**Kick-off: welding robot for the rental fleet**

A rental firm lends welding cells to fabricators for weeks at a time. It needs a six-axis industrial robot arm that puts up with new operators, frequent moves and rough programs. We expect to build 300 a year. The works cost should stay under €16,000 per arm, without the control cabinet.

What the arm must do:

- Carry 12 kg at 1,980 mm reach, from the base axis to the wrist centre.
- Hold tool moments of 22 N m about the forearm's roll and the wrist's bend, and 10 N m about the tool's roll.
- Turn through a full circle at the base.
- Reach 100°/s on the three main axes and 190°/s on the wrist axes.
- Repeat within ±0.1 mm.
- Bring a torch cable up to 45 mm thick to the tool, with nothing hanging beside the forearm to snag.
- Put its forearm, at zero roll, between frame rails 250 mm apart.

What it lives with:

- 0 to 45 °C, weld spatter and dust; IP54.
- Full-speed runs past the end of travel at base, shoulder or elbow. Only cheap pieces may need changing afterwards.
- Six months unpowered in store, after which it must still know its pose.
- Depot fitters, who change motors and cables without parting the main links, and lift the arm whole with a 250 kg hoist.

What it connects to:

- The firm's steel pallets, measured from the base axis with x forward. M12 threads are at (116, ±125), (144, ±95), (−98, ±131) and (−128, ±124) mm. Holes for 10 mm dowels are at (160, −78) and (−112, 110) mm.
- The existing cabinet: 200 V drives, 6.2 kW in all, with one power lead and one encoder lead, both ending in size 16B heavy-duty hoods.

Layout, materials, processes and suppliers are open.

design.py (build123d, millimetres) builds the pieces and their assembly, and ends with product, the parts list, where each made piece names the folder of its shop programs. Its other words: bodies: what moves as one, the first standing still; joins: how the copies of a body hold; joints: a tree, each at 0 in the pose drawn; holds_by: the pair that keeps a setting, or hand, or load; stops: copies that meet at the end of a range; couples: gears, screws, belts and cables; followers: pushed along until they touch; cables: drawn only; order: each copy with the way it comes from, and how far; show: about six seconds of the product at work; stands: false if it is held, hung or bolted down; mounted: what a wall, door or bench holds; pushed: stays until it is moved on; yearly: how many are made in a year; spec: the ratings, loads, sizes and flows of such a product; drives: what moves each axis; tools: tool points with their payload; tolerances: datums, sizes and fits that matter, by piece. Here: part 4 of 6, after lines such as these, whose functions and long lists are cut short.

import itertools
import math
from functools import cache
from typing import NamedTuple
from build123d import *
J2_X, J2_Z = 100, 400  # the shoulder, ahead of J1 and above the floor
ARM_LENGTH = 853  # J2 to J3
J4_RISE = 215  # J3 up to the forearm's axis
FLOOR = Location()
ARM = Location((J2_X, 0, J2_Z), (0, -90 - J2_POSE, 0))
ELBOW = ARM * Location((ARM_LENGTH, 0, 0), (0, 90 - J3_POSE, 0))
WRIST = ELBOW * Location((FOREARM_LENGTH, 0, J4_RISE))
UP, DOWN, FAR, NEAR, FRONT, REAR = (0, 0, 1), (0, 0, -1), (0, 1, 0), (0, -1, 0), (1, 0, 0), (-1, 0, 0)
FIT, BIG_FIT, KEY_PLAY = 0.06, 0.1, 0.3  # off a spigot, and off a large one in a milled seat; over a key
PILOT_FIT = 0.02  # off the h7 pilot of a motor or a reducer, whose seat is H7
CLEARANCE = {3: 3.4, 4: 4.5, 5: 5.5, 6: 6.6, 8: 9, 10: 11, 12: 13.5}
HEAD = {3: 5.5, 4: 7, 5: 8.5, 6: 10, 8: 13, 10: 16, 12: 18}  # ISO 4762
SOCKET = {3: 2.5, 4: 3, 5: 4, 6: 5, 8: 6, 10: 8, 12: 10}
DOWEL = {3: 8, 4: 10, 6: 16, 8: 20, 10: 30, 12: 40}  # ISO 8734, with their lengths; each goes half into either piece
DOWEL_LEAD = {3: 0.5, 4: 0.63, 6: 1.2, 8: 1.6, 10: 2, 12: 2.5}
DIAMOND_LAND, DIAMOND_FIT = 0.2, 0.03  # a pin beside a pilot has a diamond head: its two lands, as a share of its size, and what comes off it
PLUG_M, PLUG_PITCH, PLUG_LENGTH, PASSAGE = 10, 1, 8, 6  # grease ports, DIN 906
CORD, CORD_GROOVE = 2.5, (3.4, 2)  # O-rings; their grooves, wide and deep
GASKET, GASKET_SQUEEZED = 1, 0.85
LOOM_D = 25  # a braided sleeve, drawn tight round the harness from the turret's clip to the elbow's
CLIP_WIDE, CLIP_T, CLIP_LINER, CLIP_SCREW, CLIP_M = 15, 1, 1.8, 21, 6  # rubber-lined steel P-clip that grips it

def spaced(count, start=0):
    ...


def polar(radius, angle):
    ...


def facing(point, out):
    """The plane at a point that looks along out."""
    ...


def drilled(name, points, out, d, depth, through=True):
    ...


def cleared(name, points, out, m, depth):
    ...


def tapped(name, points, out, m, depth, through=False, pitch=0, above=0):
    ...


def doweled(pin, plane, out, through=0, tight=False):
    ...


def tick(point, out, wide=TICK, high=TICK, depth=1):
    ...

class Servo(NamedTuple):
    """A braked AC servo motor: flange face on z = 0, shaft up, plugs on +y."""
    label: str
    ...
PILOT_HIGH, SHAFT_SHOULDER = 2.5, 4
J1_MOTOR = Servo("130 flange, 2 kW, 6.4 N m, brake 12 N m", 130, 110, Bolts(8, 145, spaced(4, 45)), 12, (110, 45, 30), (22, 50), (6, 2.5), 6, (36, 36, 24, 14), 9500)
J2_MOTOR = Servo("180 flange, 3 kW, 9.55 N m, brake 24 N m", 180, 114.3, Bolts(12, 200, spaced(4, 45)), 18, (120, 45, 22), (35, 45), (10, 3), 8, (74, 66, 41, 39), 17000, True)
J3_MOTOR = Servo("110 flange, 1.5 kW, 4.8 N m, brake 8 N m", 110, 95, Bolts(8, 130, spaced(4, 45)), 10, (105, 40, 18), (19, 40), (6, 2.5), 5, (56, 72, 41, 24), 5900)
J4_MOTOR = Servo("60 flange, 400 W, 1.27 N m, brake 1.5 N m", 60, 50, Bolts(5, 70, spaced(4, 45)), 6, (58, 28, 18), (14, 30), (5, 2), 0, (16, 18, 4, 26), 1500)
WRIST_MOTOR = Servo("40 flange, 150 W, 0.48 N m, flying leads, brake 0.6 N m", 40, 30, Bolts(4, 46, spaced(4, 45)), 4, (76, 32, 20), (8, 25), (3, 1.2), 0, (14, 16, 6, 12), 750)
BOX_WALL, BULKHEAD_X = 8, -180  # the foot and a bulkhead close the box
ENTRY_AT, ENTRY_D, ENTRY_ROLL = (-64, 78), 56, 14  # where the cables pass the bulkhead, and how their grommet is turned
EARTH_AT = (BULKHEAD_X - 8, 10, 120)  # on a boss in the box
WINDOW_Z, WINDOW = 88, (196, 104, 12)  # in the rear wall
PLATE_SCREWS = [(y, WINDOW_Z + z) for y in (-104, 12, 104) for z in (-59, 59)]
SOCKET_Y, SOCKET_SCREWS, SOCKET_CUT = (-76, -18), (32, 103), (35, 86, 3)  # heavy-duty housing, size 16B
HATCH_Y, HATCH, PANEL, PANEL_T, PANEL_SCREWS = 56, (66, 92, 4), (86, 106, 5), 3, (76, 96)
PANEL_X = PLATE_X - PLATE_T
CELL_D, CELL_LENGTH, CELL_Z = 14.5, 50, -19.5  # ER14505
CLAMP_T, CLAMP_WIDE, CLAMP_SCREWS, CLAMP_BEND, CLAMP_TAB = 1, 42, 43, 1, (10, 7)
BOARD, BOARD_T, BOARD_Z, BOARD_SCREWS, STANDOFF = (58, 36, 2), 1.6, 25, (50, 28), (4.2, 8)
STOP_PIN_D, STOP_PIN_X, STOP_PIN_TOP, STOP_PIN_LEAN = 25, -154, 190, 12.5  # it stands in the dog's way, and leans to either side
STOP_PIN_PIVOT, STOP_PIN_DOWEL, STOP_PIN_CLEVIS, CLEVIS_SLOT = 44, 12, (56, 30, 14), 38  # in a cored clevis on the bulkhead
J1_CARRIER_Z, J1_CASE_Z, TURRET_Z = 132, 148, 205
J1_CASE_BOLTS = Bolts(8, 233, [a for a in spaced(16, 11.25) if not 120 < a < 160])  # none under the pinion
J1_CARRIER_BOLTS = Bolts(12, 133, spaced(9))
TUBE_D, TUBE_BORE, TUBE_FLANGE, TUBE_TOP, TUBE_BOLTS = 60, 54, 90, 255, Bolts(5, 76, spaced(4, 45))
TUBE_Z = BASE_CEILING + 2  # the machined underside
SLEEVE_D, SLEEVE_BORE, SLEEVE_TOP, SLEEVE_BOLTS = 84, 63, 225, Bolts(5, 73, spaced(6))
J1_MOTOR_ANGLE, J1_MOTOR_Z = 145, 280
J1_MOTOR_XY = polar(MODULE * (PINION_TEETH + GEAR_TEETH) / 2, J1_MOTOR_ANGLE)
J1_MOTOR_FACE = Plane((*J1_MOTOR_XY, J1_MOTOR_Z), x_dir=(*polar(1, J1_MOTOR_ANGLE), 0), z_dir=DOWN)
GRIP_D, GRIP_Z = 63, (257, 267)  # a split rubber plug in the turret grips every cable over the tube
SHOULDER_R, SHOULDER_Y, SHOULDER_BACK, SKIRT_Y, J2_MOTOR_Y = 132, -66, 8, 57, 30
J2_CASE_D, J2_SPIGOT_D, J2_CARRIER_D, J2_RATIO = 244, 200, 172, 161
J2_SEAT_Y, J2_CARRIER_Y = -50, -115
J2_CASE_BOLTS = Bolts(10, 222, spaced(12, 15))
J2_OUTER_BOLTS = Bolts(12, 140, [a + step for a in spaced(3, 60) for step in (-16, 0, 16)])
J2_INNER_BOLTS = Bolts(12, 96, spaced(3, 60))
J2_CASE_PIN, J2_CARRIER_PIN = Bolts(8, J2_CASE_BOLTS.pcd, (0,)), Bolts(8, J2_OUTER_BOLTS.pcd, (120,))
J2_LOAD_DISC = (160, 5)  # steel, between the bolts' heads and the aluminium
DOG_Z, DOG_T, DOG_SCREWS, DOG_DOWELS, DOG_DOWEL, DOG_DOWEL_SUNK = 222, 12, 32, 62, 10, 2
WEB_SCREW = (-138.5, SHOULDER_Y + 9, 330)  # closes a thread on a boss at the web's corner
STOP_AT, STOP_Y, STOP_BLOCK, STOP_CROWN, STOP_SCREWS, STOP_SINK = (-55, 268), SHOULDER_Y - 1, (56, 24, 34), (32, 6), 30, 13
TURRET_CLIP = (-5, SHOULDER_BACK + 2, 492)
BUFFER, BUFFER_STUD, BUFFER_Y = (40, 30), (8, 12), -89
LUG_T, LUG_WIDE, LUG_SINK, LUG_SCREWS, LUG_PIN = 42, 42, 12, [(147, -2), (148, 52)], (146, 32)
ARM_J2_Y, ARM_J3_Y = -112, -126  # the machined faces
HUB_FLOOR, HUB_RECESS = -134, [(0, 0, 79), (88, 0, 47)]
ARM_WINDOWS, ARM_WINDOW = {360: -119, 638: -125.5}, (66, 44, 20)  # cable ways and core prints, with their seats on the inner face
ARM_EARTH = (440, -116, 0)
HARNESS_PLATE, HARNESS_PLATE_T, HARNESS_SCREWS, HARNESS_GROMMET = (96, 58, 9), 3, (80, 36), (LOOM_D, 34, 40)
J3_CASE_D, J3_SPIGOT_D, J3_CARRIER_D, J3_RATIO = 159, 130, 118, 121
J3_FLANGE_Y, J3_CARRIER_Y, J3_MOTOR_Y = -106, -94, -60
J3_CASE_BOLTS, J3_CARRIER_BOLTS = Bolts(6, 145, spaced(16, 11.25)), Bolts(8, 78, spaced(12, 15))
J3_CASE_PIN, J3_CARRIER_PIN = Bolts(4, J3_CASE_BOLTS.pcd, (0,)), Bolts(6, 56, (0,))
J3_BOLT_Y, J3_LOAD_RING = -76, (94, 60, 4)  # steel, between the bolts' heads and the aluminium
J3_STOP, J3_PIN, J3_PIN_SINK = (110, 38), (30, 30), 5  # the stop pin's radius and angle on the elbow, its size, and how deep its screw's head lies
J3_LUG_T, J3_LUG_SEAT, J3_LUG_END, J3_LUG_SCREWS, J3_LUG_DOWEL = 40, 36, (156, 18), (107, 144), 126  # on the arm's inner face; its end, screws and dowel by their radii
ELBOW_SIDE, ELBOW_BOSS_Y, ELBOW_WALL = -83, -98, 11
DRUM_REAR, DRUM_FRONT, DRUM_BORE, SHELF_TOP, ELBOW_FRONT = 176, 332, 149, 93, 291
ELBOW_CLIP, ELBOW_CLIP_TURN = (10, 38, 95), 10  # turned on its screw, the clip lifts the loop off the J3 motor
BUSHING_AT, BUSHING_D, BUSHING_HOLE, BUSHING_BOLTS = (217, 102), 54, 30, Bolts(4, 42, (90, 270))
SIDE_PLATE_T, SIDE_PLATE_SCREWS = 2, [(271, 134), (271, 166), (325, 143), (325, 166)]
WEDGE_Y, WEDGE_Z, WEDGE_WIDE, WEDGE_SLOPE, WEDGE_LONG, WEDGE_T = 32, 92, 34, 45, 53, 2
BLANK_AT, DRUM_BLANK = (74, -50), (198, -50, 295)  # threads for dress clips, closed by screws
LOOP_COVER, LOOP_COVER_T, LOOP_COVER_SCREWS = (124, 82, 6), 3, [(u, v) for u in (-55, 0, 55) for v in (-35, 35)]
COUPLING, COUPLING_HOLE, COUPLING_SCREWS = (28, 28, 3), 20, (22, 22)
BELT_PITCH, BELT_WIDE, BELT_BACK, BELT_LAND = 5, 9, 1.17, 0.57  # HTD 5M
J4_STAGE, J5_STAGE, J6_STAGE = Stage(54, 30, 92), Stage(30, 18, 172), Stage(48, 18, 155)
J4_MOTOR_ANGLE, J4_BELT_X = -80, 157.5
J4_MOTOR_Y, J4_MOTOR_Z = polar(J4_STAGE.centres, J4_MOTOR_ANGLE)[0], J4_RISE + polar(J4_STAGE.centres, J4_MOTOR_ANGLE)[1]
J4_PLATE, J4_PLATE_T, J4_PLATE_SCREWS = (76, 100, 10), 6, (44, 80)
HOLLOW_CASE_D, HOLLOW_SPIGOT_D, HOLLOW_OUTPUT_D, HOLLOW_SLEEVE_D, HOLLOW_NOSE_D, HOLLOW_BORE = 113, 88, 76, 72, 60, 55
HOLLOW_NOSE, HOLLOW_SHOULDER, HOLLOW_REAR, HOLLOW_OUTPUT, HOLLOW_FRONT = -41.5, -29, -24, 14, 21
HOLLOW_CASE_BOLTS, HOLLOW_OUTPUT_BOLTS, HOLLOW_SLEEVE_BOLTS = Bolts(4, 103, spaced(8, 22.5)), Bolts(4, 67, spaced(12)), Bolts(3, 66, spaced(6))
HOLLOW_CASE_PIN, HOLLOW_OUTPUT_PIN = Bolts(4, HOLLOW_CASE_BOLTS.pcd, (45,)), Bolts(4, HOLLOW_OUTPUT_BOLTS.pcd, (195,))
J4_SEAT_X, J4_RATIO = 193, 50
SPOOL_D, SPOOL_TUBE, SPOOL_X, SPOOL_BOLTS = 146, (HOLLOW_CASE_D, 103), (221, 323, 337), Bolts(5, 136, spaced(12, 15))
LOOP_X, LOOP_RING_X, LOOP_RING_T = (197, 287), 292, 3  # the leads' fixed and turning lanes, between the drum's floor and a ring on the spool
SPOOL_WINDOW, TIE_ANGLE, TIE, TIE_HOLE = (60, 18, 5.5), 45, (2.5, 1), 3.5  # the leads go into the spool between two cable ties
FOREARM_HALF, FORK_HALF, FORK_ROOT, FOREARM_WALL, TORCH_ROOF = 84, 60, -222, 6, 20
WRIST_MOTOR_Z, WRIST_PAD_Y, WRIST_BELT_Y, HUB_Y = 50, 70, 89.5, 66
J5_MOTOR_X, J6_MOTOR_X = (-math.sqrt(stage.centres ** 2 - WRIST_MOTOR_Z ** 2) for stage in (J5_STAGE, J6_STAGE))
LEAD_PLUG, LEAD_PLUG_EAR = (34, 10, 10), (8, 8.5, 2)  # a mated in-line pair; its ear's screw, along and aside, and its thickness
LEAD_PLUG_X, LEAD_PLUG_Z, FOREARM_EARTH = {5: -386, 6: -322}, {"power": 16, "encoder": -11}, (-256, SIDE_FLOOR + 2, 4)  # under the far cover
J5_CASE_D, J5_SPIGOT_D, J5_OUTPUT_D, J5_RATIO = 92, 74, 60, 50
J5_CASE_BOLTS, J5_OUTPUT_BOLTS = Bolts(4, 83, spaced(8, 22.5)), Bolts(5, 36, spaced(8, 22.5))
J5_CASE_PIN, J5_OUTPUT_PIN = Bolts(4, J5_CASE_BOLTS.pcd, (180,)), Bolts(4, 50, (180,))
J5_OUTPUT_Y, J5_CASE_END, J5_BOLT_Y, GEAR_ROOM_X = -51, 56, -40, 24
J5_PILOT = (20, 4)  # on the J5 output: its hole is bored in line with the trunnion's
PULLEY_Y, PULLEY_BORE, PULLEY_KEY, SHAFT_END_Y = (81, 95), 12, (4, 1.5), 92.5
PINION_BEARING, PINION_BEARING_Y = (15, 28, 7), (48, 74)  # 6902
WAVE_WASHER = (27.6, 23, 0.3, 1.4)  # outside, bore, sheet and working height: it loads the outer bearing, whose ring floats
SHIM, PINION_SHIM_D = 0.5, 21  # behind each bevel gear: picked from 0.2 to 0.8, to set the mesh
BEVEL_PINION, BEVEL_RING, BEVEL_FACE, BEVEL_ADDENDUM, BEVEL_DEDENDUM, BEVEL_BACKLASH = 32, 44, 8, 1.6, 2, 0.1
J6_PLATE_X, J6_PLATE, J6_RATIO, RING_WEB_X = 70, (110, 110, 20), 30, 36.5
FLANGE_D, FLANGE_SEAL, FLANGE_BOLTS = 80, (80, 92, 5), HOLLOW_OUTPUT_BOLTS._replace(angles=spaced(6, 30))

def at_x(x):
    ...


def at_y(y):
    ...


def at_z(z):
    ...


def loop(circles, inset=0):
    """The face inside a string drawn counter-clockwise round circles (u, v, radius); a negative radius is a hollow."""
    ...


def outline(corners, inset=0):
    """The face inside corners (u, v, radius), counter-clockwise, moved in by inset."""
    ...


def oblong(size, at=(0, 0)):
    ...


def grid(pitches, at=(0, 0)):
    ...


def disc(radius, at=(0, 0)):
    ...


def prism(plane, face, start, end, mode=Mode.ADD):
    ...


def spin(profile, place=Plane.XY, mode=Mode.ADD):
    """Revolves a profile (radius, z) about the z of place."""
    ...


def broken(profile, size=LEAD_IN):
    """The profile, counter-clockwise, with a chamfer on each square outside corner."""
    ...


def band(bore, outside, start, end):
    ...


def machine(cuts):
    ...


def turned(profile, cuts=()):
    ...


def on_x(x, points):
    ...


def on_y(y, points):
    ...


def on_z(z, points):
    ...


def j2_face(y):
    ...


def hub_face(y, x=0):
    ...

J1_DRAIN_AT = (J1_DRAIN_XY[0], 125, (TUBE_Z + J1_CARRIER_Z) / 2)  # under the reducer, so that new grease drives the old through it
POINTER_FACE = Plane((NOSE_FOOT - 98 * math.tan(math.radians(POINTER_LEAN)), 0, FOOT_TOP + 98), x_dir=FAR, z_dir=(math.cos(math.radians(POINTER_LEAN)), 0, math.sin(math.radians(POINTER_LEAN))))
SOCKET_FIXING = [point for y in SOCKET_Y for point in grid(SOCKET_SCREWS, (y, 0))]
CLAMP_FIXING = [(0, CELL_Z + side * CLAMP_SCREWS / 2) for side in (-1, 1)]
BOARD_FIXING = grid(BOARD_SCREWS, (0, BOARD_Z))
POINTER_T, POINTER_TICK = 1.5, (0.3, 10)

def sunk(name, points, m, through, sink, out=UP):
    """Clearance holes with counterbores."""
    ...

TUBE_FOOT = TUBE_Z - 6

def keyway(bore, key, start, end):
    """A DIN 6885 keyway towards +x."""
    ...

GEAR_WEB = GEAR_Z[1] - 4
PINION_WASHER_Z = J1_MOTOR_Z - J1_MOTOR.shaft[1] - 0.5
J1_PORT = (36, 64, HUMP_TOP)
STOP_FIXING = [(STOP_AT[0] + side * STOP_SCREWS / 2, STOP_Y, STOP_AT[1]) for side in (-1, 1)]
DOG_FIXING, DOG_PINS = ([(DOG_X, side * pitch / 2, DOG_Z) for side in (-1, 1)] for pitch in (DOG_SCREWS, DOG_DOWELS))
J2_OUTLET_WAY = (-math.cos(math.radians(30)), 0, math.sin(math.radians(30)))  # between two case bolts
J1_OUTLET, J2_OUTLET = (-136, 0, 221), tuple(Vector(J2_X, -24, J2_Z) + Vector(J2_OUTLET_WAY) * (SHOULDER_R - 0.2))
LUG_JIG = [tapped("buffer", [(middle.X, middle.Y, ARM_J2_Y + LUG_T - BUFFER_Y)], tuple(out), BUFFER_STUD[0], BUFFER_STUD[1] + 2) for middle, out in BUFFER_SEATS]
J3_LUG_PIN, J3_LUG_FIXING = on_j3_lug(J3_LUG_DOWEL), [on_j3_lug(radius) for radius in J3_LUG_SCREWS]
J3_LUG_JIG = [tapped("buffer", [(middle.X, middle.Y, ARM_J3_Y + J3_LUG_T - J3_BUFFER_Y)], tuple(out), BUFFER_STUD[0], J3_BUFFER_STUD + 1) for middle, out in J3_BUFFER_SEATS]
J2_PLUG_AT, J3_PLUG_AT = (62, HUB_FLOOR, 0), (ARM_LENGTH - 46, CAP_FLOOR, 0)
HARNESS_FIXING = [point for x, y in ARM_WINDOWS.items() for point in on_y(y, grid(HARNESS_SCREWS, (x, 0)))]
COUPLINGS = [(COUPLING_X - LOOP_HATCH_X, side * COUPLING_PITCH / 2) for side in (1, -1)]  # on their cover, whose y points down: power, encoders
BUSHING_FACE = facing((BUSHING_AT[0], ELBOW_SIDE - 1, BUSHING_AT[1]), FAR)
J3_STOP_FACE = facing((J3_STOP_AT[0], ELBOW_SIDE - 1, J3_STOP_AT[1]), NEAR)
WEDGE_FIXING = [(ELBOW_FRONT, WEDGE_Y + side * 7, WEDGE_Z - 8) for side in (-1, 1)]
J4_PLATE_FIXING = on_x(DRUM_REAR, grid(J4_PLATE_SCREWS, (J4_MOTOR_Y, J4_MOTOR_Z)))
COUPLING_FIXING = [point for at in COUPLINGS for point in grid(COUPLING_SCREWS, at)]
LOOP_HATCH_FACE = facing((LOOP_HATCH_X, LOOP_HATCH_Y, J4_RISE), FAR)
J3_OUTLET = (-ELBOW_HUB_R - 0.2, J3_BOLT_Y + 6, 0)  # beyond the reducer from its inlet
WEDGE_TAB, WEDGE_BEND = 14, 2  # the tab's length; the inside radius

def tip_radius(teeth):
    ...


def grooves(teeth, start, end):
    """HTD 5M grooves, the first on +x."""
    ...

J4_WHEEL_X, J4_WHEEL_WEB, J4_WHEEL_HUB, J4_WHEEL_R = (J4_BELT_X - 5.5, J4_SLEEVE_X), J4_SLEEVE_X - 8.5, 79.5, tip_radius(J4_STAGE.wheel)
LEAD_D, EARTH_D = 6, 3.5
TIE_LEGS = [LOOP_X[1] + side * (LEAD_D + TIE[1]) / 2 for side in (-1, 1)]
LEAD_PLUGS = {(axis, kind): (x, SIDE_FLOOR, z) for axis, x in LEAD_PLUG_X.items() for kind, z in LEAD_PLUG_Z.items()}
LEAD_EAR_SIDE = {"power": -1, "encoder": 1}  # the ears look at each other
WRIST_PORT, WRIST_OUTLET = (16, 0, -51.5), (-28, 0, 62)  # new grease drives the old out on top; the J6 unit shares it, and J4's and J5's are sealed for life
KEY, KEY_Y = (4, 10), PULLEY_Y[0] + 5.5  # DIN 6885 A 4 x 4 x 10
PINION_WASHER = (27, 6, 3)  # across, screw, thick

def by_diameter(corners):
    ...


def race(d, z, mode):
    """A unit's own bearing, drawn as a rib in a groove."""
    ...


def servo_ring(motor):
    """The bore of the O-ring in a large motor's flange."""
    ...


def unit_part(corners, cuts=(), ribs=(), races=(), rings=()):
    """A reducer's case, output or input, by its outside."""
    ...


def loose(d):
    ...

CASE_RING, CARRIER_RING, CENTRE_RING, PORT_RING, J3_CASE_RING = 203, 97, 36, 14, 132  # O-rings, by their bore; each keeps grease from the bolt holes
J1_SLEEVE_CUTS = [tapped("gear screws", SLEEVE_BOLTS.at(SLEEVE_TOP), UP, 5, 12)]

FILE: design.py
def make_j1_sleeve():
    return unit_part([(SLEEVE_BORE, J1_CASE_Z + 1), (SLEEVE_D - FIT, J1_CASE_Z + 1), (SLEEVE_D - FIT, SLEEVE_TOP), (SLEEVE_BORE, SLEEVE_TOP)], J1_SLEEVE_CUTS, ribs=[(SLEEVE_D, TURRET_Z)])


J2_FLANGE_Y, J2_INPUT_SEAT = J2_SEAT_Y - 17, J2_MOTOR_Y - J2_MOTOR.shaft[1] - 15
J2_CASE_CUTS = [cleared("bolts", J2_CASE_BOLTS.at(J2_SEAT_Y), UP, 10, J2_SEAT_Y - J2_FLANGE_Y), doweled(J2_CASE_PIN, at_z(J2_SEAT_Y), UP)]
J2_CARRIER_CUTS = [tapped("bolts", J2_OUTER_BOLTS.at(J2_CARRIER_Y) + J2_INNER_BOLTS.at(J2_CARRIER_Y), DOWN, 12, 25), doweled(J2_CARRIER_PIN, at_z(J2_CARRIER_Y), DOWN),
                   drilled("grease way", [(J2_PLUG_AT[0], 0, J2_CARRIER_Y)], DOWN, 9, 82)]


def make_j2_case():
    near, far, bore = J2_CARRIER_Y + 6, J2_SEAT_Y + 18, loose(J2_CARRIER_D)
    return unit_part([(bore, near), (J2_SPIGOT_D + 2, near), (J2_SPIGOT_D + 2, J2_FLANGE_Y), (J2_CASE_D, J2_FLANGE_Y), (J2_CASE_D, J2_SEAT_Y), (J2_SPIGOT_D - PILOT_FIT, J2_SEAT_Y), (J2_SPIGOT_D - PILOT_FIT, far), (bore, far)],
                     J2_CASE_CUTS, races=[(J2_CARRIER_D, near + 12), (J2_CARRIER_D, far - 12)], rings=[(CASE_RING, J2_SEAT_Y, -1)])


def make_j2_carrier():
    far, outside = J2_SEAT_Y + 16, J2_CARRIER_D - PILOT_FIT
    return unit_part([(30, J2_CARRIER_Y), (outside, J2_CARRIER_Y), (outside, far), (30, far)], J2_CARRIER_CUTS,
                     ribs=[(J2_CARRIER_D, J2_CARRIER_Y + 18), (J2_CARRIER_D, J2_SEAT_Y + 6)], rings=[(CENTRE_RING, J2_CARRIER_Y, 1), (PORT_RING, J2_CARRIER_Y, 1, J2_PLUG_AT[::2])])


def input_gear(motor, face, hub, shank, tip, screw_seat):
    """An RV reducer's input gear: it bottoms on the motor's shaft, and an end screw holds it."""
    (d, length), m = motor.shaft, motor.end_m
    mouth, floor = face - 9, face - length
    with BuildPart() as gear:
        spin(broken(by_diameter([(HEAD[m] + 1.5, tip), (shank, tip), (shank, floor - 7), (hub, floor - 7), (hub, mouth), (d, mouth), (d, floor), (CLEARANCE[m], floor), (CLEARANCE[m], screw_seat), (HEAD[m] + 1.5, screw_seat)])))
        keyway(d, motor.key, floor, mouth)
    return gear.part


def make_j2_input():
    return input_gear(J2_MOTOR, J2_MOTOR_Y, 50, 28, J2_CARRIER_Y + 7, J2_INPUT_SEAT)


J3_INPUT_SEAT, J3_SPIGOT_Y = J3_MOTOR_Y - J3_MOTOR.shaft[1] - 13, ARM_J3_Y - 14
J3_CASE_CUTS = [cleared("bolts", J3_CASE_BOLTS.at(J3_FLANGE_Y), UP, 6, J3_FLANGE_Y - ARM_J3_Y), doweled(J3_CASE_PIN, at_z(ARM_J3_Y), DOWN)]
J3_CARRIER_CUTS = [tapped("bolts", J3_CARRIER_BOLTS.at(J3_CARRIER_Y), UP, 8, 20), doweled(J3_CARRIER_PIN, at_z(J3_CARRIER_Y), UP)]
J3_CARRIER_RING = servo_ring(J3_MOTOR)


def make_j3_case():
    lip, bore = J3_FLANGE_Y + 6, loose(J3_CARRIER_D)
    return unit_part([(bore, J3_SPIGOT_Y), (J3_SPIGOT_D - PILOT_FIT, J3_SPIGOT_Y), (J3_SPIGOT_D - PILOT_FIT, ARM_J3_Y), (J3_CASE_D, ARM_J3_Y), (J3_CASE_D, J3_FLANGE_Y), (J3_SPIGOT_D + 2, J3_FLANGE_Y), (J3_SPIGOT_D + 2, lip), (bore, lip)],
                     J3_CASE_CUTS, races=[(J3_CARRIER_D, J3_SPIGOT_Y + 6), (J3_CARRIER_D, J3_FLANGE_Y)], rings=[(J3_CASE_RING, ARM_J3_Y, 1)])


def make_j3_carrier():
    outside = J3_CARRIER_D - PILOT_FIT
    with BuildPart() as carrier:
        add(unit_part([(22, J3_SPIGOT_Y), (outside, J3_SPIGOT_Y), (outside, J3_CARRIER_Y), (34, J3_CARRIER_Y), (34, J3_CARRIER_Y - 14), (22, J3_CARRIER_Y - 14)], J3_CARRIER_CUTS,
                      ribs=[(J3_CARRIER_D, J3_SPIGOT_Y + 6), (J3_CARRIER_D, J3_FLANGE_Y)], rings=[(J3_CARRIER_RING, J3_CARRIER_Y, -1)]))
        for angle in spaced(3):  # the cranks' spur gears
            spin(by_diameter([(0, -10), (46, -10), (46, -2), (16, -2), (16, 0), (0, 0)]), Plane((*polar(34, angle), J3_SPIGOT_Y)))
    return carrier.part


def make_j3_input():
    return input_gear(J3_MOTOR, J3_MOTOR_Y, 32, 20, J3_SPIGOT_Y - 11, J3_INPUT_SEAT)


# The large-bore units lie with their flange's seat on z = 0. J4's flange is tapped from behind, and J6's counterbored from the front.
HOLLOW_STEP, J6_SCREW_SINK = -5, 10
J4_CASE_CUTS = [tapped("screws", HOLLOW_CASE_BOLTS.at(0), DOWN, 4, 12), doweled(HOLLOW_CASE_PIN, at_z(0), DOWN)]
J6_CASE_CUTS = [*sunk("screws", HOLLOW_CASE_BOLTS.at(HOLLOW_FRONT), 4, HOLLOW_FRONT, J6_SCREW_SINK), doweled(HOLLOW_CASE_PIN, at_z(0), DOWN), tick((HOLLOW_CASE_BOLTS.pcd / 2, 0, HOLLOW_FRONT), UP, wide=8)]
HOLLOW_OUTPUT_CUTS = [tapped("screws", HOLLOW_OUTPUT_BOLTS.at(HOLLOW_OUTPUT), UP, 4, 13), doweled(HOLLOW_OUTPUT_PIN, at_z(HOLLOW_OUTPUT), UP)]
HOLLOW_SLEEVE_CUTS = [tapped("screws", HOLLOW_SLEEVE_BOLTS.at(HOLLOW_SHOULDER), DOWN, 3, 10)]


def make_hollow_case(cuts):
    spigot, seal, floor = HOLLOW_SPIGOT_D - PILOT_FIT, HOLLOW_FRONT - FLANGE_SEAL[2], HOLLOW_OUTPUT - 2.5
    return unit_part([(loose(HOLLOW_SLEEVE_D), HOLLOW_REAR), (spigot, HOLLOW_REAR), (spigot, 0), (HOLLOW_CASE_D, 0), (HOLLOW_CASE_D, HOLLOW_FRONT), (FLANGE_SEAL[1], HOLLOW_FRONT), (FLANGE_SEAL[1], seal),
                      (FLANGE_D + 3, seal), (FLANGE_D + 3, floor), (loose(HOLLOW_OUTPUT_D), floor), (loose(HOLLOW_OUTPUT_D), HOLLOW_STEP), (loose(HOLLOW_SLEEVE_D), HOLLOW_STEP)],
                     cuts, races=[(HOLLOW_SLEEVE_D, HOLLOW_REAR + 8), (HOLLOW_OUTPUT_D, 5)])

def make_hollow_output():
    outside = HOLLOW_OUTPUT_D - FIT
    return unit_part([(HOLLOW_BORE, HOLLOW_STEP + 0.5), (outside, HOLLOW_STEP + 0.5), (outside, HOLLOW_OUTPUT), (HOLLOW_BORE, HOLLOW_OUTPUT)], HOLLOW_OUTPUT_CUTS, ribs=[(HOLLOW_OUTPUT_D, 5)])


def make_hollow_sleeve():
    nose, outside = HOLLOW_NOSE_D - FIT / 2, HOLLOW_SLEEVE_D - FIT
    return unit_part([(HOLLOW_BORE, HOLLOW_NOSE), (nose, HOLLOW_NOSE), (nose, HOLLOW_SHOULDER), (outside, HOLLOW_SHOULDER), (outside, HOLLOW_STEP - 0.5), (HOLLOW_BORE, HOLLOW_STEP - 0.5)],
                     HOLLOW_SLEEVE_CUTS, ribs=[(HOLLOW_SLEEVE_D, HOLLOW_REAR + 8)])


# The J5 reducer lies with its z to the near side, like its pulley.
J5_FLANGE, J5_HUB_D = HUB_Y + 6, 18
J5_CASE_CUTS = [cleared("screws", J5_CASE_BOLTS.at(J5_FLANGE), UP, 4, J5_FLANGE - HUB_Y), doweled(J5_CASE_PIN, at_z(J5_FLANGE), UP, J5_FLANGE - HUB_Y)]
J5_OUTPUT_CUTS = [tapped("screws", J5_OUTPUT_BOLTS.at(-J5_OUTPUT_Y), DOWN, 5, 11), doweled(J5_OUTPUT_PIN, at_z(-J5_OUTPUT_Y), DOWN)]
J5_INPUT_CUTS = [tapped("end screw", [(0, 0, SHAFT_END_Y)], UP, 4, 10)]


def make_j5_case():
    end, step = PULLEY_Y[0] - 1, HUB_Y + 2
    return unit_part([(loose(J5_OUTPUT_D), J5_CASE_END), (J5_SPIGOT_D - PILOT_FIT, J5_CASE_END), (J5_SPIGOT_D - PILOT_FIT, HUB_Y), (J5_CASE_D, HUB_Y), (J5_CASE_D, J5_FLANGE), (J5_SPIGOT_D - 4, J5_FLANGE), (J5_SPIGOT_D - 4, end),
                      (loose(J5_HUB_D), end), (loose(J5_HUB_D), step + 5), (42, step + 5), (42, step), (loose(J5_OUTPUT_D), step)], J5_CASE_CUTS, races=[(J5_OUTPUT_D, J5_CASE_END + 6), (J5_HUB_D, end - 3.5)])


def make_j5_output():
    face, pilot, outside = -J5_OUTPUT_Y, J5_PILOT[0] - PILOT_FIT, J5_OUTPUT_D - PILOT_FIT
    return unit_part([(0, face - J5_PILOT[1]), (pilot, face - J5_PILOT[1]), (pilot, face), (outside, face), (outside, HUB_Y + 1.5), (0, HUB_Y + 1.5)], J5_OUTPUT_CUTS, ribs=[(J5_OUTPUT_D, J5_CASE_END + 6)])


def make_j5_input():
    shaft = PULLEY_BORE - FIT / 2
    with BuildPart() as wave:
        add(unit_part([(0, HUB_Y + 2), (41, HUB_Y + 2), (41, HUB_Y + 6.5), (J5_HUB_D, HUB_Y + 6.5), (J5_HUB_D, PULLEY_Y[0]), (shaft, PULLEY_Y[0]), (shaft, SHAFT_END_Y), (0, SHAFT_END_Y)],
                      J5_INPUT_CUTS, ribs=[(J5_HUB_D, PULLEY_Y[0] - 4.5)]))
        prism(at_x, key_face(KEY_Y), PULLEY_BORE / 2 - 1, PULLEY_BORE / 2 + PULLEY_KEY[1])
    return wave.part


# ================================================================================================ bought: belts, bearings, seals, small parts
def make_belt(stage):
    """Round the wheel at the origin and the motor's pulley on +x, with a tooth on -x."""
    (big, small), centres = stage.radii, stage.centres
    lean = math.asin((big - small) / centres)
    wrap, span = big * (math.pi / 2 + lean), centres * math.cos(lean)
    half = wrap + span + small * (math.pi / 2 - lean)

    def spot(along, inward):
        along = (along * 2 * half / (stage.belt * BELT_PITCH) + half) % (2 * half) - half
        run = abs(along) - wrap
        angle = math.pi - abs(along) / big if run < 0 else math.pi / 2 - lean - max(run - span, 0) / small
        centre, radius = (0, big) if run < span else (centres, small)
        slide = run if 0 < run < span else 0
        return Vector(centre + (radius - inward) * math.cos(angle) + slide * math.cos(lean), math.copysign(1, along) * ((radius - inward) * math.sin(angle) - slide * math.sin(lean)))

    teeth = []
    for at in range(0, stage.belt * BELT_PITCH, BELT_PITCH):
        teeth += [Edge.make_three_point_arc(spot(at - 1.35, BELT_LAND), spot(at, BELT_LAND + 1.9), spot(at + 1.35, BELT_LAND)), Edge.make_line(spot(at + 1.35, BELT_LAND), spot(at + BELT_PITCH - 1.35, BELT_LAND))]
    with BuildPart() as belt:
        extrude(Face(loop([(0, 0, big), (centres, 0, small)], -BELT_BACK).outer_wire(), [Wire(teeth)]), amount=BELT_WIDE / 2, both=True)
    return belt.part


class Pulley(NamedTuple):
    """A flanged pulley on a motor's shaft, in the motor's coordinates."""
    motor: Servo
    teeth: int
    middle: float
    hub: float
    m: float

    @property
    def screw(self):
        """The set screw's tip, on the key."""
        return self.motor.shaft[0] / 2 + self.motor.key[1], 0, (SHAFT_SHOULDER + self.middle - 5) / 2

    @property
    def cuts(self):
        return [tapped("set screw", [(self.hub / 2, 0, self.screw[2])], FRONT, self.m, self.hub / 2 - self.screw[0], True)]


J4_PULLEY = Pulley(J4_MOTOR, J4_STAGE.pulley, DRUM_REAR - J4_BELT_X, 30, 4)
WRIST_PULLEY = Pulley(WRIST_MOTOR, J5_STAGE.pulley, WRIST_BELT_Y - WRIST_PAD_Y, 20, 3)


def make_motor_pulley(pulley):
    bore, tip, low, high = pulley.motor.shaft[0] / 2, tip_radius(pulley.teeth), pulley.middle - 5, pulley.middle + 5
    with BuildPart() as piece:
        spin(band(2 * bore, 2 * tip, low, high))
        grooves(pulley.teeth, low, high)
        spin([(bore, SHAFT_SHOULDER + 1), (pulley.hub / 2, SHAFT_SHOULDER + 1), (pulley.hub / 2, low - 1), (tip + 2.5, low - 1), (tip + 2.5, low), (bore, low)])
        spin(band(2 * bore, 2 * tip + 5, high, high + 1))
        keyway(2 * bore, pulley.motor.key, SHAFT_SHOULDER, high + 1)
        machine(pulley.cuts)
    return piece.part


def make_inner_ring(size, shoulder, balls=False):
    with BuildPart() as ring:
        spin(broken(band(size[0], shoulder, 0, size[2]), 0.3))
        if balls:
            race(shoulder - 1.5, size[2] / 2, Mode.ADD)
    return ring.part


def make_outer_ring(size, shoulder, balls=False):
    """With the seals."""
    bore, outside, wide = loose(shoulder), size[1], size[2]
    land = outside - (shoulder - size[0])
    with BuildPart() as ring:
        spin(by_diameter([(bore, 0.3), (land, 0.3), (land, 0), (outside - 0.6, 0), (outside, 0.3), (outside, wide - 0.3), (outside - 0.6, wide), (land, wide), (land, wide - 0.3), (bore, wide - 0.3)]))
        if balls:
            race(shoulder - 1.5, wide / 2, Mode.SUBTRACT)
    return ring.part


PINION_INNER, SUPPORT_INNER, DRUM_INNER = 19.2, 55, 129


def make_wave_washer():
    outside, bore, sheet, high = WAVE_WASHER
    wave = lambda d: Edge.make_spline([Vector(*polar(d / 2, a), (high - sheet) / 2 * (1 + math.cos(math.radians(3 * a)))) for a in spaced(36)], periodic=True)
    with BuildPart() as washer:
        extrude(Face.make_surface_from_curves(wave(bore), wave(outside)), amount=sheet, dir=UP)
    return washer.part


def make_pinion_shim():
    return turned(band(PINION_BEARING[0] + FIT, PINION_SHIM_D, 0, SHIM))


@cache
def make_dowel(d, diamond=False):
    """With its lead, which goes in first, on z = 0. A diamond head is relieved along x, so it only clocks."""
    lead, half, head = DOWEL_LEAD[d], DOWEL[d] / 2, (d - DIAMOND_FIT) / 2
    nose = lead * math.tan(math.radians(15))
    with BuildPart() as pin:
        if diamond:
            spin([(0, 0), (d / 2 - nose, 0), (d / 2, lead), (d / 2, half), (0, half)])
            land = DIAMOND_LAND * d / 2
            with BuildSketch(Plane.XY.offset(half)):
                Circle(head)
                Polygon((-land, -head), (land, -head), (land + head / 2, 0), (land, head), (-land, head), (-land - head / 2, 0), align=None, mode=Mode.INTERSECT)
            extrude(amount=half)
            spin([(head, 2 * half - lead), (d, 2 * half - lead), (d, 2 * half), (head - nose, 2 * half)], mode=Mode.SUBTRACT)
        else:
            spin([(0, 0), (d / 2 - nose, 0), (d / 2, lead), (d / 2, 2 * half), (0, 2 * half)])
            fillet(pin.edges().sort_by(Axis.Z)[-1], 0.08 * d)
    return pin.part


def make_shaft_seal(size):
    """DIN 3760 type A, its air side on z = 0."""
    r, room, wide = size[0] / 2, (size[1] - size[0]) / 2, size[2]
    ring = [(0.93, 0), (1, 0.1), (1, 0.9), (0.93, 1), (0.76, 1), (0.72, 0.95), (0.72, 0.28)]
    lip = [(0.3, 0.28), (0.25, 0.42), (0.4, 0.6), (0.36, 0.88), (0.23, 0.95), (0, 0.72), (0.205, 0.28), (0.22, 0)]
    return turned([(r + a * room, b * wide) for a, b in ring] + [(r + a * wide, b * wide) for a, b in lip])


@cache
def make_o_ring(bore):
    with BuildPart() as ring:
        Torus((bore + CORD) / 2, CORD / 2)
    return ring.part


def socketed(profile, across_flats, top, deep):
    with BuildPart() as screw:
        spin(profile)
        extrude(at_z(top) * Face(Wire.make_polygon([polar(across_flats / math.sqrt(3), a) for a in spaced(6)])), amount=deep, dir=DOWN, mode=Mode.SUBTRACT)
    return screw.part


@cache
def make_screw(m, length):
    """ISO 4762."""
    tip, rim = 0.12 * m, 0.1 * m
    return socketed([(0, -length), (m / 2 - tip, -length), (m / 2, tip - length), (m / 2, 0), (HEAD[m] / 2, 0), (HEAD[m] / 2, m - rim), (HEAD[m] / 2 - rim, m), (0, m)], SOCKET[m], m, 0.55 * m)


SET_SCREW = 5


def make_set_screw(m):
    """ISO 4026."""
    return socketed([(0, -SET_SCREW), (0.38 * m, -SET_SCREW), (m / 2, 0.12 * m - SET_SCREW), (m / 2, 0), (0, 0)], m / 2, 0, 0.5 * m)


def make_screw_plug():
    """DIN 906; its taper thread is drawn plain."""
    return socketed(broken(band(0, PLUG_M, -PLUG_LENGTH, 0), 0.6), 5, 0, 4)


def key_face(z):
    return outline(oblong((KEY[0] - FIT / 2, KEY[1] - FIT / 2, KEY[0] / 2 - FIT), (0, z)))


def make_key():
    with BuildPart() as key:
        with BuildSketch():
            SlotOverall(KEY[1], KEY[0])
        extrude(amount=KEY[0])
        chamfer(key.faces().sort_by(Axis.Z)[0].edges() + key.faces().sort_by(Axis.Z)[-1].edges(), 0.2)
    return key.part


def make_buffer(size, stud, edge):
    (d, high), m = size, BUFFER_STUD[0]
    return turned(by_diameter([(0, -stud), (m, -stud), (m, 0), (d, 0), (d, high - edge - 1), (d - 2 * edge, high), (0, high)]))


def make_grommet(size, wall):
    cable, hole, rim = size
    return turned(by_diameter([(cable, -2), (rim, -2), (rim, 0), (hole, 0), (hole, wall), (hole + 1.5, wall), (hole - 1, wall + 2.5), (cable, wall + 2.5)]))


# Each cable's diameter, and its lane across the bundle. The arm's ten lie close in their sleeve, and fan out below it, where the grips hold each by itself.
LOOM = {"J3 power": (10.5, (-6.5, -1)), "J3 encoder": (LEAD_D, (-3, -8.5)), "J4 power": (7.5, (-3, 7.5)), "J4 encoder": (LEAD_D, (1.5, 1.5)), "J5 power": (LEAD_D, (9, 1.5)),
        "J5 encoder": (LEAD_D, (3.5, -8.5)), "J6 power": (LEAD_D, (6, 7)), "J6 encoder": (LEAD_D, (8, -4.5)), "arm earth": (EARTH_D, (2, 10)), "forearm earth": (EARTH_D, (1.5, -4))}
LOOM_AT, LOOM_FAN = (-6, -3), 1.12
LANES = {"J1 power": (12, (16, 5)), "J1 encoder": (LEAD_D, (-8, 16)), "J2 power": (13.5, (5, 16)), "J2 encoder": (LEAD_D, (13, -6)),
         **{name: (d, tuple(Vector(LOOM_AT) + Vector(lane) * LOOM_FAN)[:2]) for name, (d, lane) in LOOM.items()}}
POWER_LEADS, ENCODER_LEADS = ("J5 power", "J6 power", "forearm earth"), ("J5 encoder", "J6 encoder")  # from the spool outward


def loop_radius(name):
    leads = POWER_LEADS if name in POWER_LEADS else ENCODER_LEADS
    return SPOOL_TUBE[0] / 2 + sum(LANES[lead][0] + 0.1 for lead in leads[:leads.index(name) + 1]) - LANES[name][0] / 2


def make_cable_grip(hole, wall, oversize, cables):
    """A split plug with a hole for each cable (diameter, place), and its rim under z = 0."""
    with BuildPart() as grip:
        spin(by_diameter([(0, -2), (hole + 5, -2), (hole + 5, 0), (hole + oversize, 0), (hole + oversize, wall - 2), (hole - 1, wall), (0, wall)]))
        for d, at in cables:
            prism(at_z, disc(d / 2, at), -3, wall + 1, Mode.SUBTRACT)
    return grip.part


def make_entry_grommet():
    with BuildPart() as grommet:
        add(make_grommet((0, ENTRY_D, ENTRY_D + 7), BOX_WALL))
        for d, lane in LANES.values():
            prism(at_z, disc(d / 2, lane), -3, BOX_WALL + 3, Mode.SUBTRACT)
    return grommet.part


def make_turret_grip():
    return make_cable_grip(GRIP_D, GRIP_Z[1] - GRIP_Z[0], 3, [(d, (x, -y)) for d, (x, y) in LANES.values()])


def make_lead_tie(leads):
    """A cable tie through two holes in the spool, round the leads that lie over each other on +x."""
    (wide, thick), (rear, front) = TIE, TIE_LEGS
    inner, outer = math.sqrt(SPOOL_TUBE[1] ** 2 - wide ** 2) / 2 - thick, loop_radius(leads[-1]) + LANES[leads[-1]][0] / 2 + thick
    strap = oblong((outer - inner, front - rear + thick, 2), ((inner + outer) / 2, LOOP_X[1]))
    with BuildPart() as tie:
        prism(at_y, outline(strap) - outline(strap, thick), -wide / 2, wide / 2)
        prism(at_z, outline(oblong((5, 4.7, 1), (outer - 5, 0))), rear - 3.1, rear + thick / 2)
    return tie.part


CLIP_AXIS, CLIP_LEGS = LOOM_D / 2 + CLIP_LINER + CLIP_T, 2 * CLIP_T + 0.2  # above the seat
CLIP_LIP = 0.8  # of rubber, round the band's edges


def make_clip_liner():
    """A rubber channel round the band."""
    with BuildPart() as liner:
        with BuildSketch(Plane.YZ) as channel:
            with Locations((0, (CLIP_T + CLIP_LINER - CLIP_LIP) / 2)):
                Rectangle(CLIP_WIDE + 2.4, CLIP_T + CLIP_LINER + CLIP_LIP)
            with Locations((0, CLIP_T / 2)):
                Rectangle(CLIP_WIDE + 0.1, CLIP_T + 0.1, mode=Mode.SUBTRACT)
            with Locations((0, -0.5)):
                Rectangle(CLIP_WIDE - 4, 1.2, mode=Mode.SUBTRACT)
        extrude(amount=9.45)
        revolve(channel.sketch, axis=Axis((0, 0, CLIP_AXIS), FAR), revolution_arc=302)
        split(bisect_by=Plane.XY)
    return liner.part


def make_harness_clip():
    """The bundle runs along y, and the screw is on +x."""
    radius, bend, end, upper = CLIP_AXIS - CLIP_T / 2, 1.5 + CLIP_T / 2, CLIP_SCREW + CLIP_WIDE / 2, CLIP_LEGS - CLIP_T / 2
    fall = math.degrees(math.asin((CLIP_AXIS - upper - bend) / (radius + bend)))
    knee = polar(radius + bend, fall)[0]
    with BuildPart() as clip:
        with BuildLine(Plane.XZ) as path:
            Line((end, CLIP_T / 2), (0, CLIP_T / 2))
            CenterArc((0, CLIP_AXIS), radius, -90, -270 - fall)
            CenterArc((knee, upper + bend), bend, 180 - fall, 90 + fall)
            Line((knee, upper), (end, upper))
        with BuildSketch(facing((end, 0, CLIP_T / 2), REAR)):
            Rectangle(CLIP_WIDE, CLIP_T)
        sweep(path=path.line)
        machine([drilled("screw", [(CLIP_SCREW, 0, CLIP_LEGS)], UP, CLIP_M + 0.4, CLIP_LEGS)])
        fillet(clip.edges().filter_by(Axis.Z).group_by(Axis.X)[-1], 0.4 * CLIP_WIDE)
    return clip.part


TERMINAL_T, TERMINAL_BARREL, TERMINAL_SLEEVE = 0.8, 4, (7.3, 17.8)  # crimp ring terminal M5, blue: its wire leaves along +x


def make_earth_terminal():
    with BuildPart() as terminal:
        prism(at_z, disc(4.75) + outline(oblong((7.1, 3.4, 1), (3.55, 0))) - disc(2.65), 0, TERMINAL_T)
        spin(band(TERMINAL_BARREL - 2 * TERMINAL_T, TERMINAL_BARREL, 6.5, 11.3), facing((0, 0, TERMINAL_BARREL / 2), FRONT))
    return terminal.part


def make_earth_sleeve():
    with BuildPart() as sleeve:
        spin(band(TERMINAL_BARREL + 0.06, 4.9, *TERMINAL_SLEEVE), facing((0, 0, TERMINAL_BARREL / 2), FRONT))
    return sleeve.part


def make_standoff():
    return turned(band(3, STANDOFF[0], 0, STANDOFF[1]))


def make_cell():
    return turned(broken(band(0, CELL_D, -CELL_LENGTH / 2, CELL_LENGTH / 2)))


SOCKET_FLANGE, SOCKET_BODY, SOCKET_HIGH, INSERT, INSERT_DEEP = (43, 113, 4), (43, 93, 5), 29, (34, 84, 3), 12
LATCH = [(56, 15, 3), (52, 34, 12), (30, 53, 10), (14, 47, 4), (14, 38, 1.5), (20, 38, 1.5), (24, 44, 2), (33, 38, 6), (34, 15, 4)]
LATCH_T, LATCH_PIN = 1.5, (2, (39, 21))  # its pivot: radius and place
INSERT_FACE = SOCKET_HIGH - 12


def socket_housing():
    """A heavy-duty bulkhead housing, size 16B, with its gasket and a blank insert."""
    prism(at_z, outline(oblong(SOCKET_FLANGE)), 0, 4)
    prism(at_z, outline(oblong(SOCKET_BODY)), 4, SOCKET_HIGH)
    prism(at_z, outline(oblong(INSERT)), -INSERT_DEEP, 0)
    (radius, (y, z)), reach = LATCH_PIN, SOCKET_BODY[0] / 2 + LATCH_T + 1
    for side in (-1, 1):
        prism(at_x, disc(radius, (side * y, z)), -reach, reach)
    prism(at_z, outline(oblong(INSERT)), INSERT_FACE, SOCKET_HIGH, Mode.SUBTRACT)
    machine([cleared("screws", on_z(4, grid(SOCKET_SCREWS)), UP, 4, 4)])


def make_power_connector():
    """Pins, so that the cabinet's live lead ends in sockets, and fits nothing else."""
    with BuildPart() as housing:
        socket_housing()
        with BuildSketch(at_z(INSERT_FACE)):
            with Locations((0, -10)), GridLocations(14, 10, 2, 6):
                Circle(2)
            with Locations((0, 30)), GridLocations(6, 4.5, 4, 4):
                Circle(0.8)
        extrude(amount=10)
    return housing.part


def make_encoder_connector():
    with BuildPart() as housing:
        socket_housing()
        prism(at_z, outline(oblong((INSERT[0] - 6, INSERT[1] - 6, 2))), INSERT_FACE, SOCKET_HIGH - 1)
        machine([drilled("contacts", [(x, y, SOCKET_HIGH - 1) for x in (-10.5, -3.5, 3.5, 10.5) for y in range(-36, 37, 8)], UP, 2, 9, False)])
    return housing.part


COUPLING_M, COUPLING_NOSE, COUPLING_BACK, COUPLING_NUT, COUPLING_OUT = 23, 18, 10, (26, 7, 26), (-36, 0, 38)  # the plug's nut: across, from, to; where its leads come in


def make_coupling_socket():
    """An M23 flange socket, with a cable clamp behind."""
    with BuildPart() as socket:
        prism(at_z, outline(oblong(COUPLING)), 0, 3)
        spin(broken(band(0, COUPLING_M, 3, COUPLING_NOSE)))
        spin(broken(band(0, COUPLING_HOLE - 0.3, -COUPLING_BACK, 0)))
        machine([cleared("screws", on_z(3, grid(COUPLING_SCREWS)), UP, 3, 3)])
    return socket.part


def make_coupling_plug():
    """An angled M23 plug."""
    across, low, high = COUPLING_NUT
    with BuildPart() as plug:
        spin(broken(by_diameter([(COUPLING_M, low), (across, low), (across, high), (22, high), (22, COUPLING_OUT[2] + 12), (0, COUPLING_OUT[2] + 12), (0, COUPLING_NOSE), (COUPLING_M, COUPLING_NOSE)])))
        spin(broken(band(0, 20, 0, -COUPLING_OUT[0]), 1), facing((0, 0, COUPLING_OUT[2]), REAR))
    return plug.part


def make_lead_plug(kind):
    """A mated pair of in-line plugs on their seat, with an ear for a screw. Each kind has its latch and key on another side."""
    (long, wide, high), (along, aside, thick), side = LEAD_PLUG, LEAD_PLUG_EAR, -LEAD_EAR_SIDE[kind]
    with BuildPart() as plug:
        prism(at_x, outline(oblong((wide, high, 2), (0, high / 2))), -long / 2, 0)
        prism(at_x, outline(oblong((wide - 1, high - 0.5, 2), (0, high / 2 - 0.25))), 0, long / 2)
        prism(at_z, outline(oblong((12, 3, 1), (0, side))), high - 1, high + 1.5)
        prism(at_z, loop([(along, 0, 3.5), (along, side * aside, 3.5)]), 0, thick)
        machine([cleared("screw", [(along, side * aside, thick)], UP, 3, thick)])
    return plug.part


def make_connector_latch():
    """A lever with a hook on each side of the housing."""
    half = SOCKET_BODY[0] / 2
    with BuildPart() as latch:
        for side in (-1, 1):
            prism(at_x, outline(LATCH) - disc(*LATCH_PIN), side * half, side * (half + LATCH_T))
        prism(at_x, disc(2, (44, 36)), -half, half)
    return latch.part


# ================================================================================================ places
def place(frame, plane):
    return frame * Location(plane)


def way(frame, direction):
    return (frame * Location(direction)).position - frame.position


def spot(frame, point):
    return (frame * Location(point)).position


def clocked(plane, direction, further=0):
    """The plane with its x along a direction, and turned further about its z."""
    return Location(Plane(plane.origin, x_dir=direction, z_dir=plane.z_dir)) * Rot(Z=further)


DRUM = ELBOW * Pos(Z=J4_RISE)
J2_CASE, J2_OUTPUT, J3_CASE, J3_OUTPUT = Location(j2_face(0)), place(ARM, hub_face(0)), place(ARM, hub_face(0, ARM_LENGTH)), place(ELBOW, hub_face(0))
J4_AXIS, J5_NEAR, J5_FAR, J6_AXIS = place(DRUM, at_x(0)), place(WRIST, at_y(0)), place(WRIST, hub_face(0)), place(WRIST, at_x(0))
J4_UNIT, J6_UNIT = Pos(Z=J4_SEAT_X), Pos(Z=J6_PLATE_X)
J1_MESH, J4_MESH = Rot(Z=J1_MOTOR_ANGLE), J4_AXIS * Rot(Z=J4_MOTOR_ANGLE)
J5_BELT_WAY, J6_BELT_WAY = (J5_MOTOR_X, 0, WRIST_MOTOR_Z), (J6_MOTOR_X, 0, WRIST_MOTOR_Z)
J5_MESH, J6_MESH = WRIST * clocked(at_y(0), J5_BELT_WAY), WRIST * clocked(hub_face(0), J6_BELT_WAY)
RING_MESH = J6_AXIS * Rot(Z=(180 + BEVEL_PINION * math.degrees(math.atan2(WRIST_MOTOR_Z, J6_MOTOR_X))) / BEVEL_RING)

J2_MOTOR_FACE = Plane((J2_X, J2_MOTOR_Y, J2_Z), x_dir=FRONT, z_dir=NEAR)
J3_MOTOR_FACE = Plane((0, J3_MOTOR_Y, 0), x_dir=REAR, z_dir=NEAR)
J4_MOTOR_FACE = Plane((DRUM_REAR, J4_MOTOR_Y, J4_MOTOR_Z), x_dir=UP, z_dir=REAR)
J5_MOTOR_FACE = Plane((J5_MOTOR_X, -WRIST_PAD_Y, WRIST_MOTOR_Z), x_dir=UP, z_dir=NEAR)
J6_MOTOR_FACE = Plane((J6_MOTOR_X, WRIST_PAD_Y, WRIST_MOTOR_Z), x_dir=DOWN, z_dir=FAR)
MOTOR_AT = {1: Location(J1_MOTOR_FACE), 2: Location(J2_MOTOR_FACE), 3: place(ELBOW, J3_MOTOR_FACE), 4: place(ELBOW, J4_MOTOR_FACE), 5: place(WRIST, J5_MOTOR_FACE), 6: place(WRIST, J6_MOTOR_FACE)}
ROTOR_AT = {1: MOTOR_AT[1], 2: MOTOR_AT[2], 3: MOTOR_AT[3] * Rot(Z=180), 4: ELBOW * clocked(J4_MOTOR_FACE, (0, *polar(1, J4_MOTOR_ANGLE))),
            5: WRIST * clocked(J5_MOTOR_FACE, J5_BELT_WAY), 6: WRIST * clocked(J6_MOTOR_FACE, J6_BELT_WAY, 180 / J6_STAGE.pulley)}
MOTORS = {1: J1_MOTOR, 2: J2_MOTOR, 3: J3_MOTOR, 4: J4_MOTOR, 5: WRIST_MOTOR, 6: WRIST_MOTOR}
ON_PLATE = Rot(Z=90)  # the motor plates lie across their motors' x

REAR_PLATE = Location(at_x(PANEL_X)) * Pos(Y=WINDOW_Z)
BATTERY = REAR_PLATE * Pos(HATCH_Y, 0, -GASKET_SQUEEZED - PANEL_T)
EARTHS = [place(frame, Plane(point, x_dir=wire, z_dir=out)) for frame, point, wire, out in ((FLOOR, EARTH_AT, NEAR, REAR), (ARM, ARM_EARTH, REAR, FAR), (WRIST, FOREARM_EARTH, (-1, 0, -0.35), FAR))]
CLIPS = [place(frame, Plane(screw, x_dir=leg, z_dir=FAR)) * Pos(X=-CLIP_SCREW) for frame, screw, leg in ((FLOOR, TURRET_CLIP, FRONT), (ELBOW, ELBOW_CLIP, Vector(UP).rotate(Axis.Y, ELBOW_CLIP_TURN)))]
PLUGS = [place(frame, facing(point, out)) for frame, point, out in (
    (FLOOR, J1_PORT, UP), (ARM, J2_PLUG_AT, NEAR), (ARM, J3_PLUG_AT, NEAR), (FLOOR, J1_OUTLET, REAR), (FLOOR, J2_OUTLET, J2_OUTLET_WAY), (ELBOW, J3_OUTLET, REAR),
    (FLOOR, J1_DRAIN_AT, FAR), (WRIST, WRIST_PORT, DOWN), (WRIST, WRIST_OUTLET, UP))]
CONNECTORS = [Location(facing((PANEL_X, y, WINDOW_Z), REAR)) for y in SOCKET_Y]
STOP = Location(at_y(STOP_Y)) * Pos(*STOP_AT)
LUG_AT, J3_LUG_AT = place(ARM, at_y(ARM_J2_Y + LUG_T)), place(ARM, at_y(ARM_J3_Y + J3_LUG_T)) * Pos(X=ARM_LENGTH)
BUFFERS = [place(LUG_AT, Plane(cut.points[0], x_dir=UP, z_dir=cut.out)) for cut in LUG_JIG]
J3_BUFFERS = [place(J3_LUG_AT, Plane(cut.points[0], x_dir=UP, z_dir=cut.out)) for cut in J3_LUG_JIG]
J3_PIN_AT = place(ELBOW, J3_STOP_FACE)
STOP_PIN_AT = Location((STOP_PIN_X, 0, STOP_PIN_PIVOT), (STOP_PIN_LEAN, 0, 0))
LOOP_COVER_AT = place(ELBOW, LOOP_HATCH_FACE) * Pos(Z=GASKET_SQUEEZED)

HARNESS_PLATES = [place(ARM, hub_face(y, x)) * Rot(Z=turn) for x, y in ARM_WINDOWS.items() for turn in (0, 180)]
COUPLING_AT = [LOOP_COVER_AT * Pos(*at, LOOP_COVER_T) for at in COUPLINGS]
LEAD_PLUG_AT = {key: place(WRIST, facing(point, FAR)) for key, point in LEAD_PLUGS.items()}
WEDGE = ELBOW * Location((ELBOW_FRONT + WEDGE_T + WEDGE_BEND, WEDGE_Y, WEDGE_Z), (0, -WEDGE_SLOPE, 0)) * Pos(Z=WEDGE_BEND)
COVER_Y = FOREARM_HALF + GASKET_SQUEEZED
RING_IN = CORD_GROOVE[1] - CORD / 2  # an O-ring's middle, under its groove's mouth


def set_screw_at(axis, pulley):
    x, y, z = pulley.screw
    return place(ROTOR_AT[axis], facing((x + SET_SCREW, y, z), FRONT))


class Screws(NamedTuple):
    """A set of ISO 4762 screws, by the points under their heads."""
    body: str
    frame: Location
    m: float
    length: float
    points: list
    out: tuple
    finish: str = "blackened steel"


def motor_screws(body, axis, length):
    motor = MOTORS[axis]
    return Screws(body, MOTOR_AT[axis], motor.bolts.m, length, motor.bolts.at(-motor.plate), DOWN)


SCREWS = {
    "Connector plate screw": Screws("base", FLOOR, 5, 14, on_x(PANEL_X, PLATE_SCREWS), REAR),
    "Connector screw": Screws("base", REAR_PLATE, 4, 8, on_z(-4, SOCKET_FIXING), DOWN),
    "Earth screw": Screws("base", EARTHS[0], 5, 8, [(0, 0, TERMINAL_T)], UP, "zinc steel"),
    "Battery panel screw": Screws("base", BATTERY, 4, 8, on_z(0, grid(PANEL_SCREWS)), DOWN),
    "Battery clamp screw": Screws("base", BATTERY, 3, 4, on_z(PANEL_T + CLAMP_T, CLAMP_FIXING), UP),
    "Board screw": Screws("base", BATTERY, 3, 8, on_z(STANDOFF[1] + BOARD_T, BOARD_FIXING), UP),
    "Pointer screw": Screws("base", Location(POINTER_FACE), 5, 8, [(0, 0, POINTER_T)], UP, "zinc steel"),
    "Tube screw": Screws("base", FLOOR, 5, 14, TUBE_BOLTS.at(TUBE_FOOT), DOWN),
    "J1 carrier bolt": Screws("base", FLOOR, 12, 35, J1_CARRIER_BOLTS.at(TUBE_Z), DOWN),
    "J1 case bolt": Screws("turret", FLOOR, 8, 70, J1_CASE_BOLTS.at(J1_CASE_Z), DOWN),
    "Centre gear screw": Screws("J1 input", J1_MESH, 5, 16, SLEEVE_BOLTS.at(GEAR_WEB), UP),
    "J1 pinion screw": Screws("J1 rotor", Pos(*J1_MOTOR_XY), 6, 16, [(0, 0, PINION_WASHER_Z - PINION_WASHER[2])], DOWN),
    "J1 motor screw": motor_screws("turret", 1, 25),
    "Dog screw": Screws("turret", FLOOR, 8, 25, [(x + DOG_T - 4, y, z) for x, y, z in DOG_FIXING], FRONT),
    "Web screw": Screws("turret", FLOOR, 6, 8, [WEB_SCREW], UP),
    "Stop block screw": Screws("turret", FLOOR, 8, 35, [(x, y - STOP_BLOCK[2] + STOP_SINK, z) for x, y, z in STOP_FIXING], NEAR),
    "J2 case bolt": Screws("turret", J2_CASE, 10, 35, J2_CASE_BOLTS.at(J2_FLANGE_Y), DOWN),
    "J2 motor screw": motor_screws("turret", 2, 35),
    "Turret clip screw": Screws("turret", CLIPS[0], CLIP_M, 12, [(CLIP_SCREW, 0, CLIP_LEGS)], UP),
    "J2 input screw": Screws("J2 rotor", J2_CASE, 8, 35, [(0, 0, J2_INPUT_SEAT)], DOWN),
    "J2 carrier bolt": Screws("lower arm", J2_OUTPUT, 12, 45, [point for bolts in (J2_OUTER_BOLTS, J2_INNER_BOLTS) for point in bolts.at(HUB_FLOOR - J2_LOAD_DISC[1])], DOWN),
    "Lug screw": Screws("lower arm", LUG_AT, 10, 50, on_z(LUG_SINK, LUG_SCREWS), DOWN),
    "J3 lug screw": Screws("lower arm", J3_LUG_AT, 10, 45, on_z(LUG_SINK, J3_LUG_FIXING), DOWN),
    "Arm earth screw": Screws("lower arm", EARTHS[1], 5, 8, [(0, 0, TERMINAL_T)], UP, "zinc steel"),
    "Harness plate screw": Screws("lower arm", ARM, 4, 10, [(x, y + HARNESS_PLATE_T, z) for x, y, z in HARNESS_FIXING], FAR),
    "J3 case bolt": Screws("lower arm", J3_CASE, 6, 35, J3_CASE_BOLTS.at(J3_FLANGE_Y), UP),
    "J3 carrier bolt": Screws("elbow", J3_OUTPUT, 8, 40, J3_CARRIER_BOLTS.at(J3_BOLT_Y + J3_LOAD_RING[2]), UP),
    "J3 motor screw": motor_screws("elbow", 3, 22),
    "J3 input screw": Screws("J3 rotor", J3_OUTPUT, 5, 25, [(0, 0, J3_INPUT_SEAT)], DOWN),
    "J3 stop screw": Screws("elbow", J3_PIN_AT, 8, 75, [(0, 0, J3_PIN[1] - J3_PIN_SINK)], UP, "zinc steel"),
    "Socket screw": Screws("elbow", LOOP_COVER_AT, 3, 6, on_z(LOOP_COVER_T + 3, COUPLING_FIXING), UP),
    "Loop cover screw": Screws("elbow", LOOP_COVER_AT, 4, 12, on_z(LOOP_COVER_T, LOOP_COVER_SCREWS), UP),
    "Drum blanking screw": Screws("elbow", ELBOW, 5, 6, [DRUM_BLANK], UP),
    "Blanking screw": Screws("elbow", ELBOW, 5, 6, on_y(ELBOW_SIDE, [BLANK_AT]), NEAR),
    "Elbow clip screw": Screws("elbow", CLIPS[1], CLIP_M, 12, [(CLIP_SCREW, 0, CLIP_LEGS)], UP),
    "Bushing screw": Screws("elbow", place(ELBOW, BUSHING_FACE), 4, 12, BUSHING_BOLTS.at(-6), DOWN),
    "Side plate screw": Screws("elbow", ELBOW, 3, 8, on_y(ELBOW_SIDE - SIDE_PLATE_T, SIDE_PLATE_SCREWS), NEAR),
    "Wedge screw": Screws("elbow", ELBOW, 4, 8, [(x + WEDGE_T, y, z) for x, y, z in WEDGE_FIXING], FRONT),
    "J4 case screw": Screws("elbow", J4_AXIS, 4, 25, HOLLOW_CASE_BOLTS.at(DRUM_REAR), DOWN),
    "J4 pulley screw": Screws("J4 input", J4_MESH, 3, 16, HOLLOW_SLEEVE_BOLTS.at(J4_WHEEL_WEB), DOWN),
    "J4 motor screw": motor_screws("elbow", 4, 12),
    "J4 plate screw": Screws("elbow", ELBOW, 5, 12, [(x - J4_PLATE_T, y, z) for x, y, z in J4_PLATE_FIXING], REAR),
